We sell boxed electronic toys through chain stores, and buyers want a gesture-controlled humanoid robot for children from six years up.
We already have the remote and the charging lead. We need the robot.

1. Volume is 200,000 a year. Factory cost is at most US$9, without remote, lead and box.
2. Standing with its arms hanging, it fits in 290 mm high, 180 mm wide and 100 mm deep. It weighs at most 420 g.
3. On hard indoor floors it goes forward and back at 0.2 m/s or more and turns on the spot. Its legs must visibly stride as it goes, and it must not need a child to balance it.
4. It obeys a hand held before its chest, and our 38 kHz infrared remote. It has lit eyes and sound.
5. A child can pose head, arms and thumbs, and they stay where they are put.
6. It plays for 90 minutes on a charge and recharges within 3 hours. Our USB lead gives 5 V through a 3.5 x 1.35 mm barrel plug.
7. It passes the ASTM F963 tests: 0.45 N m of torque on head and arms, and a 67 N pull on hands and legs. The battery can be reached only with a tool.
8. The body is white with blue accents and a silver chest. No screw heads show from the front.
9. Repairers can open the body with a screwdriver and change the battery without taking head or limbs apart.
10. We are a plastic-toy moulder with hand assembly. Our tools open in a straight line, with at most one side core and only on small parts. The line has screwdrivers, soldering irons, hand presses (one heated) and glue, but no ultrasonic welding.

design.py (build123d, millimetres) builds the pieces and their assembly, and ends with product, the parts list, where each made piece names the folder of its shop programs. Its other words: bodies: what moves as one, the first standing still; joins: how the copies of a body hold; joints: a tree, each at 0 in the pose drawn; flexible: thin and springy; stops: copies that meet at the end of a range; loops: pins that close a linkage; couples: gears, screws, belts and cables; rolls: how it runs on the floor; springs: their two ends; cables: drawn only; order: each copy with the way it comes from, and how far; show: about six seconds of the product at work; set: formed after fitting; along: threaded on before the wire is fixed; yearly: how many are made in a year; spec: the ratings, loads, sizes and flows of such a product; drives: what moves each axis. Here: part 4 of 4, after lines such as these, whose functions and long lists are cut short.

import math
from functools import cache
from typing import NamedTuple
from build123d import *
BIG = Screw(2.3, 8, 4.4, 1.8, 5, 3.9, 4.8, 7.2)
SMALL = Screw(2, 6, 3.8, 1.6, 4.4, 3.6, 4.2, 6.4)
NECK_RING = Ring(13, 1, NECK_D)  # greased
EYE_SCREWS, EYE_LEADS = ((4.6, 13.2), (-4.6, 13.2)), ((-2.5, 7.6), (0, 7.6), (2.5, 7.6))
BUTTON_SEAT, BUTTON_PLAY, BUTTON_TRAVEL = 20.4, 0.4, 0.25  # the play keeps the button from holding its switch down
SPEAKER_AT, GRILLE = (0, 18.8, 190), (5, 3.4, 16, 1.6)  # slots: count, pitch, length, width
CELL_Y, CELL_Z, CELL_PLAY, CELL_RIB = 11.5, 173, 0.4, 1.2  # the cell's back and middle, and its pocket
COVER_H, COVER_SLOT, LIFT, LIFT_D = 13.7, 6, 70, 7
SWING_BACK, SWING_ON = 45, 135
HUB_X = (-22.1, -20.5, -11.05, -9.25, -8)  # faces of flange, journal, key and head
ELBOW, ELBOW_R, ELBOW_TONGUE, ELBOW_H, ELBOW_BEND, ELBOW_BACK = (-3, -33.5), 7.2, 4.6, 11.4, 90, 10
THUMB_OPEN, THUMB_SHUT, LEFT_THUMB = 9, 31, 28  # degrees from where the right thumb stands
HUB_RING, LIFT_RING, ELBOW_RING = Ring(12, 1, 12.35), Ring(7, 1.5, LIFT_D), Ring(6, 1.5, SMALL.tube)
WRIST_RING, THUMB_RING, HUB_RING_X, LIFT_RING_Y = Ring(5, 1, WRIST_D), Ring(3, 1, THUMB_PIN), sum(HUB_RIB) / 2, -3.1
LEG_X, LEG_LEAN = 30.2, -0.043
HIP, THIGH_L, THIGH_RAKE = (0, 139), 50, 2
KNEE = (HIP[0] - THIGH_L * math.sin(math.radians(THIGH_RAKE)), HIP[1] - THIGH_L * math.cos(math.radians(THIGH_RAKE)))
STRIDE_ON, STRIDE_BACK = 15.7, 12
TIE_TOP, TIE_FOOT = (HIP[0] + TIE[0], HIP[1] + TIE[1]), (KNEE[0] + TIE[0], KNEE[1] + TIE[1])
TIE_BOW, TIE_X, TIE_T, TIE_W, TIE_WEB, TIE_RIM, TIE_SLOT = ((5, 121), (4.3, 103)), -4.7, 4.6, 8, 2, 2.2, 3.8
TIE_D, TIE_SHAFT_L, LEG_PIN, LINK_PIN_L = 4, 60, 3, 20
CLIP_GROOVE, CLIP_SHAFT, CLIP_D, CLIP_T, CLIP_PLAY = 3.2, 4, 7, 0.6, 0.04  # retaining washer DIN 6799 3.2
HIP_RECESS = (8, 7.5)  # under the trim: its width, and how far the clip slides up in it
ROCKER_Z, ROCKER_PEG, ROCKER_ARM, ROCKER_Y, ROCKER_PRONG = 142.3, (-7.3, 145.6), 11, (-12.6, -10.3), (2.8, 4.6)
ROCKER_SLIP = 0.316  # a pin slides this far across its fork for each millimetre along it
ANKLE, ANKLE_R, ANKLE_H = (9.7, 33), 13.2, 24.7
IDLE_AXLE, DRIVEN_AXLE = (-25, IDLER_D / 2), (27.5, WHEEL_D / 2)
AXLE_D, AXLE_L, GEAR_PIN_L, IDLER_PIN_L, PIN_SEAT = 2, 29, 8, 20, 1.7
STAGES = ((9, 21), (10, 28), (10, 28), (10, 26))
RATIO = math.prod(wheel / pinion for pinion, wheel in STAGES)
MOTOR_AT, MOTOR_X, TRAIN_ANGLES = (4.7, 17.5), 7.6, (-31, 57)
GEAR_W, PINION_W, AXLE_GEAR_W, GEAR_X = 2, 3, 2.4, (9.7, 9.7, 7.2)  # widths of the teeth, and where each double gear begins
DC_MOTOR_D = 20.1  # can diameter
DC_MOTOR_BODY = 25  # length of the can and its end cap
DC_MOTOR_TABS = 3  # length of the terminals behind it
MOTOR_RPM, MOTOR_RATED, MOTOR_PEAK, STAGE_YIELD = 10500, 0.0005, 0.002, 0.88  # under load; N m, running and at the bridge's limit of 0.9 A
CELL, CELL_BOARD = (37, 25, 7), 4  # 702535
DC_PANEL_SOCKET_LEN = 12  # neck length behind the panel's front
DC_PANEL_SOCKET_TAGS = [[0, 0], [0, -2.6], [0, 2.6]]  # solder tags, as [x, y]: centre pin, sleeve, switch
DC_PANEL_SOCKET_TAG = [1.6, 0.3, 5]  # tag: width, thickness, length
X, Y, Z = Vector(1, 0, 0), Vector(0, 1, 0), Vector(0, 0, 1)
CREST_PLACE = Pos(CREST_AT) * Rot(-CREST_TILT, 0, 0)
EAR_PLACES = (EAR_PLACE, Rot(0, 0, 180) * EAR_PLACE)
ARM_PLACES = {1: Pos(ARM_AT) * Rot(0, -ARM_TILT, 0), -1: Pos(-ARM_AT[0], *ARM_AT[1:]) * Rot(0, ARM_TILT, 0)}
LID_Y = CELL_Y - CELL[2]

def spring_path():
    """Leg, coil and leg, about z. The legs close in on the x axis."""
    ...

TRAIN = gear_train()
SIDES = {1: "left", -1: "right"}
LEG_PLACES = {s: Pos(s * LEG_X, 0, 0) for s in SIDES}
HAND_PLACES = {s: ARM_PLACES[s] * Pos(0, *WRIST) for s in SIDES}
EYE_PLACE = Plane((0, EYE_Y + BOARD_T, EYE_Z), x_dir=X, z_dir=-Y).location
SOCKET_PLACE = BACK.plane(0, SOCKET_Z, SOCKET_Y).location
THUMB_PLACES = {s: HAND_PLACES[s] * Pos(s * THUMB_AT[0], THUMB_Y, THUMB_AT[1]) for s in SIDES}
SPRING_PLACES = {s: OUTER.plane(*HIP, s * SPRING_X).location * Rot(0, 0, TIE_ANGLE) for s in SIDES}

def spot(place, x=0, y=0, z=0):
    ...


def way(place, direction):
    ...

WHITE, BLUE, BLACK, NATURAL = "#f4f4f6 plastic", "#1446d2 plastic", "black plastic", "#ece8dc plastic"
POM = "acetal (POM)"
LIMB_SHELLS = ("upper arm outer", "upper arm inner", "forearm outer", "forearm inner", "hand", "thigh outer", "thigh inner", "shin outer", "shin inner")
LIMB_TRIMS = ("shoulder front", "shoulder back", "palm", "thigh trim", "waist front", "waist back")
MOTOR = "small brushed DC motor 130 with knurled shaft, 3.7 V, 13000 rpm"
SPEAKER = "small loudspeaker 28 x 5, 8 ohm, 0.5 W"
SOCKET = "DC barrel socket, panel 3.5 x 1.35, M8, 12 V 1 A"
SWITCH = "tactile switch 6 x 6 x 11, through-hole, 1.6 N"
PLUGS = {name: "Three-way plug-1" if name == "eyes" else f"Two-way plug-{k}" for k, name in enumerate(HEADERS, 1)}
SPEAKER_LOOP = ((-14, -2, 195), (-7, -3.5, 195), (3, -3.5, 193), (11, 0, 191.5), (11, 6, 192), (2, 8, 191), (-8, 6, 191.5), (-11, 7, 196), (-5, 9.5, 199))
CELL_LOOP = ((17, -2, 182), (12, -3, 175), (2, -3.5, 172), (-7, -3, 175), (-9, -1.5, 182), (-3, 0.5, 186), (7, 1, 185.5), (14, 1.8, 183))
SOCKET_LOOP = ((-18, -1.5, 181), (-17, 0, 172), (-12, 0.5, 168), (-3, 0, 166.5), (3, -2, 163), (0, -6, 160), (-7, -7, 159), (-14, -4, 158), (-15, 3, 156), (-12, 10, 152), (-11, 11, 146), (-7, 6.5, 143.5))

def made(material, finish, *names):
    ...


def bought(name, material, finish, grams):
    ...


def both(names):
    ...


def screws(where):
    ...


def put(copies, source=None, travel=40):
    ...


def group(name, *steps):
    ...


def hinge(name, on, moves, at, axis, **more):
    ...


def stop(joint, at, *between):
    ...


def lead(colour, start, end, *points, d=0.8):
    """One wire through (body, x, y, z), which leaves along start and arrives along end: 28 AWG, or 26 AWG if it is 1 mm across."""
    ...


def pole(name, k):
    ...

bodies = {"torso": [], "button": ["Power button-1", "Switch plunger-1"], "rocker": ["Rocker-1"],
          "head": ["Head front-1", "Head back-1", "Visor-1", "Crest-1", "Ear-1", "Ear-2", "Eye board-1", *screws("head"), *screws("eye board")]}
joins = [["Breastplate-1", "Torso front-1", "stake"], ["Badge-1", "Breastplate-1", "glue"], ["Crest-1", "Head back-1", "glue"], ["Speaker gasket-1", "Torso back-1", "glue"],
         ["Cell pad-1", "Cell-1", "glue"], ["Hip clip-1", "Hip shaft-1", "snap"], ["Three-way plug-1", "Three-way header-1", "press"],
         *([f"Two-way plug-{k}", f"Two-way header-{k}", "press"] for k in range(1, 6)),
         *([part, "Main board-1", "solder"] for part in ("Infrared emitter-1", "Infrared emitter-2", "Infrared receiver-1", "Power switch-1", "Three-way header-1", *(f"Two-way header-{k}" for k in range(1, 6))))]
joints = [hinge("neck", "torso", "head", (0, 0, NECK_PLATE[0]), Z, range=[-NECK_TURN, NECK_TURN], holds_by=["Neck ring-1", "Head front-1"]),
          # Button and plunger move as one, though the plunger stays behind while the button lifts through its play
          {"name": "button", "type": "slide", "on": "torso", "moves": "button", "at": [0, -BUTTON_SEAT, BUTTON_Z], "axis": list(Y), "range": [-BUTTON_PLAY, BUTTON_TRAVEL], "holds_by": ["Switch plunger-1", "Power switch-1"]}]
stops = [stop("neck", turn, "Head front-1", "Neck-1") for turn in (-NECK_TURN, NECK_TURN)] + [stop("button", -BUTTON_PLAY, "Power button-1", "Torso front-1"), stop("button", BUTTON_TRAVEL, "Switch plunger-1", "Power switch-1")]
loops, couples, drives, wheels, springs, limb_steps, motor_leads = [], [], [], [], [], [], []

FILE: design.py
for n, (s, side) in enumerate(SIDES.items(), 1):
    own = {name: f"{side.title()} {name}-1" for name in LIMB_SHELLS + LIMB_TRIMS}
    arm, hand, leg, out = ARM_PLACES[s], HAND_PLACES[s], LEG_PLACES[s], X * s
    driven = [f"Axle-{n}", f"Wheel hub-{n}", f"Tyre-{n}"]
    rings, thumb_rings = {name: f"{name.title()} ring-{n}" for name in ("shoulder", "lift", "elbow", "wrist")}, [f"Thumb ring-{2 * n - k}" for k in (1, 0)]
    gears = [f"Motor pinion-{n}", f"First gear-{n}", f"Step gear-{2 * n - 1}", f"Step gear-{2 * n}", f"Axle gear-{n}"]
    pins, shut, pivot = [f"Gear pin-{3 * n - k}" for k in (2, 1, 0)], LEFT_THUMB * (s > 0), spot(THUMB_PLACES[s])
    caps = [f"Palm cap-{2 * n - k}" for k in (1, 0)]
    train = [f"{side} {name}" for name in ("motor", "first gear", "second gear", "third gear", "wheel")]
    bodies |= {f"{side} shoulder": [f"Shoulder hub-{n}", rings["shoulder"], own["shoulder front"], own["shoulder back"], *screws(f"{side} shoulder")],
               f"{side} upper arm": [own["upper arm outer"], own["upper arm inner"], rings["lift"], rings["elbow"], *screws(f"{side} upper arm")],
               f"{side} forearm": [own["forearm outer"], own["forearm inner"], *screws(f"{side} forearm")],
               f"{side} hand": [own["hand"], own["palm"], rings["wrist"], *caps, *screws(f"{side} hand")], f"{side} thumb": [f"Thumb-{n}", *thumb_rings],
               f"{side} thigh": [own["thigh outer"], own["thigh inner"], own["thigh trim"], f"Hip spring-{n}", f"Fork pin-{n}", *screws(f"{side} thigh")], f"{side} tie": [f"Tie link-{n}"],
               f"{side} shin": [own["shin outer"], own["shin inner"], f"Gear case-{n}", f"Gear cover-{n}", f"Motor-{n}", f"Suppression capacitor-{n}", *pins, f"Idler pin-{n}", f"Link pin-{n}", *screws(f"{side} shin"), *screws(f"{side} drive")],
               f"{side} idler": [f"Idler-{n}"], train[0]: [f"Motor shaft-{n}", gears[0]], **{train[k]: [gears[k]] for k in (1, 2, 3)}, train[4]: [*driven, gears[4]]}
    joins += [[f"Ear-{n}", "Head front-1", "glue"], [own["waist front"], "Torso front-1", "glue"], [own["waist back"], "Torso back-1", "glue"], [own["thigh trim"], own["thigh outer"], "glue"], *([cap, own["palm"], "glue"] for cap in caps),
              [f"Fork pin-{n}", own["thigh inner"], "press"], [gears[0], f"Motor shaft-{n}", "press"], [gears[4], driven[0], "press"], [f"Suppression capacitor-{n}", f"Motor-{n}", "solder"],
              *([a, b, "press"] for a, b in zip(driven[1:], driven))]
    joints += [hinge(f"{side} shoulder", "torso", f"{side} shoulder", spot(arm, s * HUB_X[2]), way(arm, -X), range=[-SWING_BACK, SWING_ON], holds_by=[rings["shoulder"], "Torso back-1"]),
               hinge(f"{side} lift", f"{side} shoulder", f"{side} upper arm", spot(arm), -Y * s, range=[0, LIFT], holds_by=[rings["lift"], own["shoulder front"]]),
               hinge(f"{side} elbow", f"{side} upper arm", f"{side} forearm", spot(arm, 0, *ELBOW), way(arm, -X), range=[-ELBOW_BACK, ELBOW_BEND], holds_by=[rings["elbow"], own["forearm outer"]]),
               hinge(f"{side} wrist", f"{side} forearm", f"{side} hand", spot(hand), way(hand, Z), holds_by=[rings["wrist"], own["forearm outer"]]),
               hinge(f"{side} thumb", f"{side} hand", f"{side} thumb", pivot, -Y * s, range=[-THUMB_OPEN - shut, THUMB_SHUT - shut], holds_by=[thumb_rings[0], own["hand"]]),
               # The wheels push one foot ahead, the rocker takes the other leg back, and the springs bring both upright again.
               hinge(f"{side} hip", "torso", f"{side} thigh", spot(leg, LEG_LEAN * s * HIP[1], *HIP), -X, **({"range": [-STRIDE_BACK, STRIDE_ON]} if s > 0 else {})),
               hinge(f"{side} knee", f"{side} thigh", f"{side} shin", spot(leg, LEG_LEAN * s * KNEE[1], *KNEE), X),
               hinge(f"{side} tie", "torso", f"{side} tie", spot(leg, s * TIE_X, *TIE_TOP), -X),
               hinge(f"{side} idler", f"{side} shin", f"{side} idler", spot(leg, 0, *IDLE_AXLE), X),
               *(hinge(name, f"{side} shin", name, spot(leg, GEAR_X[0] * (k < 4), *TRAIN[k]), X) for k, name in reversed(list(enumerate(train))))]
    stops += [*(stop(f"{side} shoulder", at, f"Shoulder hub-{n}", "Torso back-1") for at in (-SWING_BACK, SWING_ON)),
              stop(f"{side} lift", 0, own["upper arm inner"], own["shoulder front"]), stop(f"{side} lift", LIFT, own["upper arm outer"], own["shoulder front"]),
              *(stop(f"{side} elbow", at, own["forearm outer"], own["upper arm outer"]) for at in (-ELBOW_BACK, ELBOW_BEND)),
              stop(f"{side} thumb", -THUMB_OPEN - shut, f"Thumb-{n}", own["hand"]), stop(f"{side} thumb", THUMB_SHUT - shut, f"Thumb-{n}", own["palm"])]
    loops += [{"between": [f"{side} tie", f"{side} shin"], "at": spot(leg, s * TIE_X, *TIE_FOOT), "axis": list(X)},
              # The pin is free to slide both ways in its fork; the slot is the line that it follows
              {"between": ["rocker", f"{side} thigh"], "type": "slot", "at": [s * ROCKER_ARM, *ROCKER_PEG], "axis": list(X), "along": list((Y + out * ROCKER_SLIP).normalized())}]
    couples += [{"follows": train[k], "drive": train[k + 1], "ratio": -STAGES[k][1] / STAGES[k][0], "between": gears[k:k + 2]} for k in (3, 2, 1, 0)]
    drives.append({"joint": train[4], "by": [f"Motor-{n}", f"Motor shaft-{n}"], "rated": round(MOTOR_RATED * RATIO * STAGE_YIELD ** 4, 3), "peak": round(MOTOR_PEAK * RATIO * STAGE_YIELD ** 4, 2), "speed": round(MOTOR_RPM * 6 / RATIO, -1)})
    wheels += [[f"{side} idler", f"Idler-{n}"], [train[4], driven[2]]]
    tips = [spot(SPRING_PLACES[s], *(spring_path() @ end)) for end in (0, 1)]
    springs.append({"copy": f"Hip spring-{n}", "from": [f"{side} thigh", tips[0]], "to": ["torso", tips[1]], "window": True})

    away, toward = way(arm, out), way(arm, -out)
    limb_steps += [
        group(f"{side} motor", put([f"Motor-{n}", f"Motor shaft-{n}"]), put(gears[0], X, 10), put(f"Suppression capacitor-{n}", -X, 10)),
        group(f"{side} wheel", put(driven[1]), put(driven[2], X, 10), put(driven[0], X, 45)),
        group(f"{side} drive", put(f"Gear case-{n}"), put(f"@{side} motor", -X), put(f"@{side} wheel", -X, 45), put(pins, X, 15), put(gears[4], X, 15), put([gears[1], gears[3]], X, 15), put(gears[2], X, 15),
              put(f"Gear cover-{n}", X, 10), put(screws(f"{side} drive"), X, 12)),
        group(f"{side} thigh", put(own["thigh inner"]), put(f"Fork pin-{n}", -out, 25), put(f"Hip spring-{n}", out, 10)),
        # The leg is stacked in its outer halves. The motor's lead is laid along the seam, and its plug goes through the inner thigh's window before that is set down.
        group(f"{side} leg", put(own["shin outer"]), put([f"Idler pin-{n}", f"Link pin-{n}"], -out), put(f"@{side} drive", -out), put(f"Idler-{n}", -out), put(own["thigh outer"], -out), put(f"Tie link-{n}", -out),
              put(f"@{side} thigh", -out), put(screws(f"{side} thigh"), -out, 25), put(own["shin inner"], -out), put(screws(f"{side} shin"), -out, 35)),
        group(f"{side} thumb", put(f"Thumb-{n}"), put(thumb_rings[0], -Y, 6), put(thumb_rings[1], Y, 6)),
        group(f"{side} palm", put(own["palm"]), {"put": [f"@{side} thumb"], "path": [way(hand, out * 2), way(hand, Z * 25)], **({"turn": {"at": pivot, "axis": list(Y), "angle": shut}} if shut else {})}),
        group(f"{side} hand", put(own["hand"]), put(f"@{side} palm", toward, 30), put(screws(f"{side} hand"), toward, 25), put(caps, toward, 10), put(rings["wrist"], way(hand, Z), 10)),
        group(f"{side} hub", put(f"Shoulder hub-{n}"), put(rings["shoulder"], away, 10)),
        group(f"{side} arm", put(own["upper arm outer"]), put([rings["lift"], rings["elbow"]], toward, 15), put(own["upper arm inner"], toward, 15), put(screws(f"{side} upper arm"), toward, 20), put(own["forearm outer"], away, 25), put(f"@{side} hand", toward),
              put(own["forearm inner"], toward, 25), put(screws(f"{side} forearm"), toward, 25), put(own["shoulder front"], -Y, 25), put(f"@{side} hub", Y, 20), put(own["shoulder back"], Y, 25), put(screws(f"{side} shoulder"), Y, 25))]

    tag = s * LEG_X + MOTOR_X - DC_MOTOR_BODY - DC_MOTOR_TABS / 2
    for k, colour in enumerate(("red", "black")):
        d, thigh_x = (k - 0.5) * 0.9, s * (LEG_X + LEG_LEAN * KNEE[1]) + (k - 0.5) * 0.9
        motor_leads.append(lead(colour, Y, -Z, pole(f"{side} motor", k), ("torso", s * 10 + d, -0.5, 165), ("torso", s * 8.5 + d, 2, 157), ("torso", s * 9 + d, 2, 149.5), ("torso", s * 14.5, 0, 147 + d),
                                (f"{side} thigh", s * 19.5, 0.3, 146.6 + d), (f"{side} thigh", s * 25, 3, 146.2 + d), (f"{side} thigh", s * 29.4, 7.6 + d, 141.5), (f"{side} thigh", s * 29.4, 7.2 + d, 134), (f"{side} thigh", s * 29.4, 1 + d, 121),
                                (f"{side} thigh", s * 28 + d, -4, 106), (f"{side} thigh", thigh_x, KNEE[0] - 5.8, KNEE[1]), (f"{side} thigh", thigh_x, KNEE[0] - 3.2, KNEE[1] - 8), (f"{side} shin", s * 28 + d, 4, 66),
                                (f"{side} shin", s * LEG_X - 8, 1 + d, 46), (f"{side} shin", s * LEG_X - 12.5, 1.5 + 3 * d, 31), (f"{side} shin", tag + 0.5, MOTOR_AT[0] + (k - 0.6) * 11, 24.8), (f"{side} shin", tag, MOTOR_AT[0] + (2 * k - 1) * DC_MOTOR_D / 3, MOTOR_AT[1] + 1)))

joints.append(hinge("rocker", "torso", "rocker", (0, ROCKER_Y[1], ROCKER_Z), Y))
stops += [stop("left hip", at, "Left thigh inner-1", "Tie shaft-1") for at in (-STRIDE_BACK, STRIDE_ON)]

product = {
    "name": "Gesture-controlled toy robot",
    "yearly": 200000,
    "pieces": {
        **made("ABS", WHITE, "Head front", "Head back", "Torso front", "Torso back", "Backpack", "Neck", *both(LIMB_SHELLS)),
        **made("ABS", BLUE, "Crest", "Ear", "Badge", "Power button", "Thumb", "Palm cap", *both(LIMB_TRIMS)),
        "Breastplate": {"folder": "breastplate", "material": "ABS", "finish": "#b4b8be plastic", "set": True},
        **made("PC", "#1c1014 plastic", "Visor", "Emitter window", "Receiver window"),  # smoked; it passes red and infrared light
        **made("ABS", BLACK, "Sensor shroud"),
        **made("ABS", NATURAL, "Gear case", "Gear cover", "Cell lid"),
        **made(POM, BLACK, "Tie link", "Rocker", "Wheel hub", "Idler"),
        **made(POM, NATURAL, "Shoulder hub", "Motor pinion", "First gear", "Step gear", "Axle gear"),
        **made("TPE", "black rubber", "Tyre"),
        **made("foam", "dark grey foam", "Cell pad"),
        **made("cold-heading steel C10C", "nickel", "Hip shaft", "Fork pin", "Tie shaft", "Axle"),
        **made("stainless spring steel 301", "stainless steel", "Hip spring"),
        **made("FR4", "green", "Main board", "Eye board"),
        "Screw": {"bought": f"TAPPING {BIG.d}x{BIG.length}"},
        "Small screw": {"bought": f"TAPPING {SMALL.d}x{SMALL.length}"},
        **{f"{name} ring": {"bought": f"ORING {size.bore}x{size.cord}"}
           for name, size in (("Neck", NECK_RING), ("Shoulder", HUB_RING), ("Lift", LIFT_RING), ("Elbow", ELBOW_RING), ("Wrist", WRIST_RING), ("Thumb", THUMB_RING))},
        "Rocker screw": {**bought(f"tapping screw with washer head {BIG.d} x {BIG.length}", "steel", "zinc steel", 0.5), "threads": [{"male": True, "d": BIG.d, "pitch": -0.9, "from": [0, 0, 0], "to": [0, 0, -BIG.length]}]},
        "Gear pin": {"bought": f"ISO2338 {AXLE_D}x{GEAR_PIN_L}"},
        "Idler pin": {"bought": f"ISO2338 {AXLE_D}x{IDLER_PIN_L}"},
        "Link pin": {"bought": f"ISO2338 {LEG_PIN}x{LINK_PIN_L}"},
        "Hip clip": {"bought": f"DIN6799 {CLIP_GROOVE}"},
        "Motor": bought(MOTOR, "steel", "zinc steel", 16),
        "Motor shaft": bought(MOTOR, "steel", "steel", 0.9),
        "Suppression capacitor": bought("ceramic disc capacitor 100 nF, 50 V, 5 mm", "ceramic", "#c8823c plastic", 0.15),
        "Speaker basket": bought(SPEAKER, "zinc steel", "zinc steel", 5.2),
        "Speaker cone": {**bought(SPEAKER, "paper or polyester film", "black", 0.16), "flexible": True},
        "Speaker gasket": bought(SPEAKER, "grey board", "grey", 0.08),
        "Speaker terminals": bought(SPEAKER, "epoxy board with solder pads", "green", 0.03),
        "Cell": bought("lithium polymer pouch cell 702535, 3.7 V, 600 mAh, 8 C, with protection board that has its own thermistor", "cell in aluminium foil", "aluminium", 12.3),
        "Charging socket": {**bought(SOCKET, "pa6, glass-filled", BLACK, 0.79), "threads": [{"male": True, "d": 8, "pitch": 0.75, "from": [0, 0, -12], "to": [0, 0, 0]}]},
        "Socket contacts": bought(SOCKET, "brass, nickel-plated", "nickel", 0.18),
        "Socket nut": {**bought(SOCKET, "brass, nickel-plated", "nickel", 0.62), "threads": [{"male": False, "d": 8, "pitch": 0.75, "from": [0, 0, -3.9], "to": [0, 0, -2.1]}]},
        "Power switch": bought(SWITCH, "pa6", BLACK, 0.25),
        "Switch plunger": bought(SWITCH, "pom", "grey plastic", 0.106),
        "Infrared emitter": bought("infrared LED 5 mm, 940 nm, 1.3 V 0.03 W", "epoxy", "clear", 0.3),
        "Infrared receiver": bought("infrared receiver 38 kHz, round 5 mm case, 2.5 to 5.5 V", "epoxy", BLACK, 0.3),
        "Two-way header": bought("JST PH header B2B-PH-K, 2 A", "pa6", WHITE, 0.15),
        "Three-way header": bought("JST PH header B3B-PH-K, 2 A", "pa6", WHITE, 0.2),
        "Two-way plug": bought("JST PH plug PHR-2 with crimped contacts, 2 A", "pa6", WHITE, 0.12),
        "Three-way plug": bought("JST PH plug PHR-3 with crimped contacts, 2 A", "pa6", WHITE, 0.16),
    },
    "bodies": bodies,
    "joins": joins,
    "joints": joints,
    "stops": stops,
    "loops": loops,
    "couples": couples,
    "springs": springs,
    "drives": drives,
    "rolls": {"along": list(-Y), "wheels": wheels},
    # Rails: USB 5 V, 0.3 A from the charging socket through a resettable fuse, a clamp and a diode to the charger; the cell's 3.7 V, 0.7 A running and 2 A with both motors stalled,
    # to the amplifier and through the power latch to the H-bridge; 3 V, 80 mA from the regulator behind the latch for the rest.
    # Each motor: one bridge of the HR8833, held to 0.9 A, and a resettable fuse that trips when it stalls, by a pair of leads through pelvis, hip and knee; 100 nF across its terminals keeps the brushes' noise off them.
    # Speaker: the amplifier, by a pair. Eyes: two outputs of the controller and ground, through the neck. Emitters, receiver and power switch sit on the main board.
    # The button closes the latch and the controller holds it. A second press, the idle timer or the watchdog opens it, which cuts the drives and the 3 V rail; charger and amplifier then take about 3 uA.
    # The leads of cell, speaker and socket have a service loop, so that they are plugged in while the back lies beside the front.
    "cables": [
        *motor_leads,
        *(lead(colour, Y, -Y, pole("eyes", k), ("torso", 14 - k, -1, 195.5 + k), ("torso", 7 - k, 4, 197 + k / 2), ("torso", 2 - k, 1.5, 203), ("torso", 1 - k, 0, 214), ("head", 1 - k, 0, 226), ("head", 1.5 * (1 - k), -1.5, 238),
               ("head", *spot(EYE_PLACE, *EYE_LEADS[2 - k]))) for k, colour in enumerate(("yellow", "black", "white"))),
        *(lead(colour, Y, Y, pole("speaker", k), *(("torso", x, y + k, z) for x, y, z in SPEAKER_LOOP), ("torso", 1.3 - 2.6 * k, SPEAKER_AT[1] - 3.8, SPEAKER_AT[2] + 9)) for k, colour in enumerate(("blue", "white"))),
        *(lead(colour, Y, Y, pole("cell", k), *(("torso", x, y, z + 1.3 * (1 - k)) for x, y, z in CELL_LOOP), ("torso", CELL[0] / 2 - 2, LID_Y + CELL[2] / 10, CELL_Z + 10.6 - 1.6 * k), d=1) for k, colour in enumerate(("red", "black"))),
        *(lead(colour, Y, X, pole("charge", k), *(("torso", x + k, y, z + k) for x, y, z in SOCKET_LOOP),
               ("torso", *spot(SOCKET_PLACE, -0.5, DC_PANEL_SOCKET_TAGS[k][1], -DC_PANEL_SOCKET_LEN - DC_PANEL_SOCKET_TAG[2] + 1.5))) for k, colour in enumerate(("red", "black"))),
    ],
    "order": [
        *limb_steps,
        # Each tie link's eye is in view through the slot behind its thigh.
        group("legs", put("@left leg"), put("Tie shaft-1", -X, 70), put("@right leg", -X), put("Hip shaft-1", X, 80), {"put": ["Hip clip-1"], "path": [list(-Z * HIP_RECESS[1]), list(-X * 12)]},
              put("Left thigh trim-1", X, 12), put("Right thigh trim-1", -X, 12)),
        group("board", put("Main board-1"), put(["Infrared emitter-1", "Infrared emitter-2", "Infrared receiver-1"], -Y, 10), put(["Power switch-1", "Switch plunger-1"], -Y, 10),
              put(["Three-way header-1", *(f"Two-way header-{k}" for k in range(1, 6))], Y, 12)),
        group("shroud", put("Sensor shroud-1"), put("Receiver window-1", Y, 20)),
        # The eyes' lead comes soldered to its board; its plug goes down through the neck before the head is shut.
        group("neck", put("Neck-1"), put("Neck ring-1", Z, 10)),
        group("head", put("Head front-1"), put("Visor-1", Y, 30), put("Eye board-1", Y, 20), put(screws("eye board"), Y, 20), put("@neck", Y, 30), put("Head back-1", Y, 30), put(screws("head"), Y, 25),
              put("Crest-1", way(CREST_PLACE, Z), 30), *(put(f"Ear-{n}", way(place, Z), 10) for n, place in enumerate(EAR_PLACES, 1))),
        group("cell", put("Cell-1"), put("Cell pad-1", Y, 10)),
        group("back", put("Torso back-1"), put(["Left waist back-1", "Right waist back-1"], Y, 30), put([f"Speaker {part}-1" for part in ("basket", "cone", "gasket", "terminals")], -Y),
              put(["Charging socket-1", "Socket contacts-1"], Y, 20), put("Socket nut-1", -Y), put("@cell", -Y, 30), put("Cell lid-1", -Y, 20), put(screws("cell lid"), -Y, 20)),
        # The front lies face down, and all goes into it in view.
        put("Torso front-1"), put(["Breastplate-1", "Left waist front-1", "Right waist front-1"], -Y), put("Badge-1", -Y, 10), put(["Emitter window-1", "Emitter window-2", "Power button-1"], Y),
        put("@shroud", Y), put("@board", Y), put(screws("main board"), Y), put("Rocker-1", Y, 30), put("Rocker screw-1", Y, 20),
        put("@legs", Y, 70), put([PLUGS["left motor"], PLUGS["right motor"]], Y, 12), {"put": ["@head"], "path": [list(Y * 8), list(Z * 30)]}, put(PLUGS["eyes"], Y, 12),
        put([PLUGS["speaker"], PLUGS["charge"]], Y, 12), put("@left arm", Y), put("@right arm", Y), put(PLUGS["cell"], Y, 12),
        put("@back", Y, 50), put(screws("torso"), Y, 35), put("Backpack-1", Y, 20), put(screws("backpack"), Y, 12),
    ],
    "show": [
        {"move": {"button": BUTTON_TRAVEL}, "seconds": 0.2},
        {"move": {"button": 0}, "light": True, "seconds": 0.2},
        {"move": {"roll": 60, "left hip": STRIDE_BACK, "left shoulder": -25, "right shoulder": 35, "right elbow": 45}, "seconds": 0.8},
        {"move": {"roll": 120, "left hip": -STRIDE_BACK + 1, "left shoulder": 35, "right shoulder": -25, "left elbow": 45, "right elbow": 0}, "seconds": 0.8},
        {"move": {"roll": 180, "left hip": 0, "left shoulder": 110, "right shoulder": 0, "left elbow": 60, "neck": 25, "left thumb": -30}, "seconds": 1},
        {"move": {"left lift": 45, "right lift": 60, "right elbow": 80, "left wrist": 60, "right wrist": -60, "right thumb": 28, "neck": -25}, "seconds": 1.2},
        {"move": {"roll": 0, "left shoulder": 0, "left lift": 0, "right lift": 0, "left elbow": 0, "right elbow": 0, "left wrist": 0, "right wrist": 0, "left thumb": 0, "right thumb": 0, "neck": 0}, "seconds": 1.8},
    ],
    "spec": {"size": [158, 86, 260], "grams": 350, "volts": 3.7, "watts": 1.42, "run_hours": 1.5,
             "loads": [{"joint": "left shoulder", "newton_metres": 0.45}, {"joint": "neck", "newton_metres": 0.45}, {"on": "Left hand-1", "newtons": 67, "way": way(HAND_PLACES[1], -Z), "at": spot(HAND_PLACES[1], 9, 0, -12)},
                       {"on": "Left shin outer-1", "newtons": 67, "way": list(-Z), "at": spot(LEG_PLACES[1], 0, KNEE[0], ANKLE[1])}]},
}
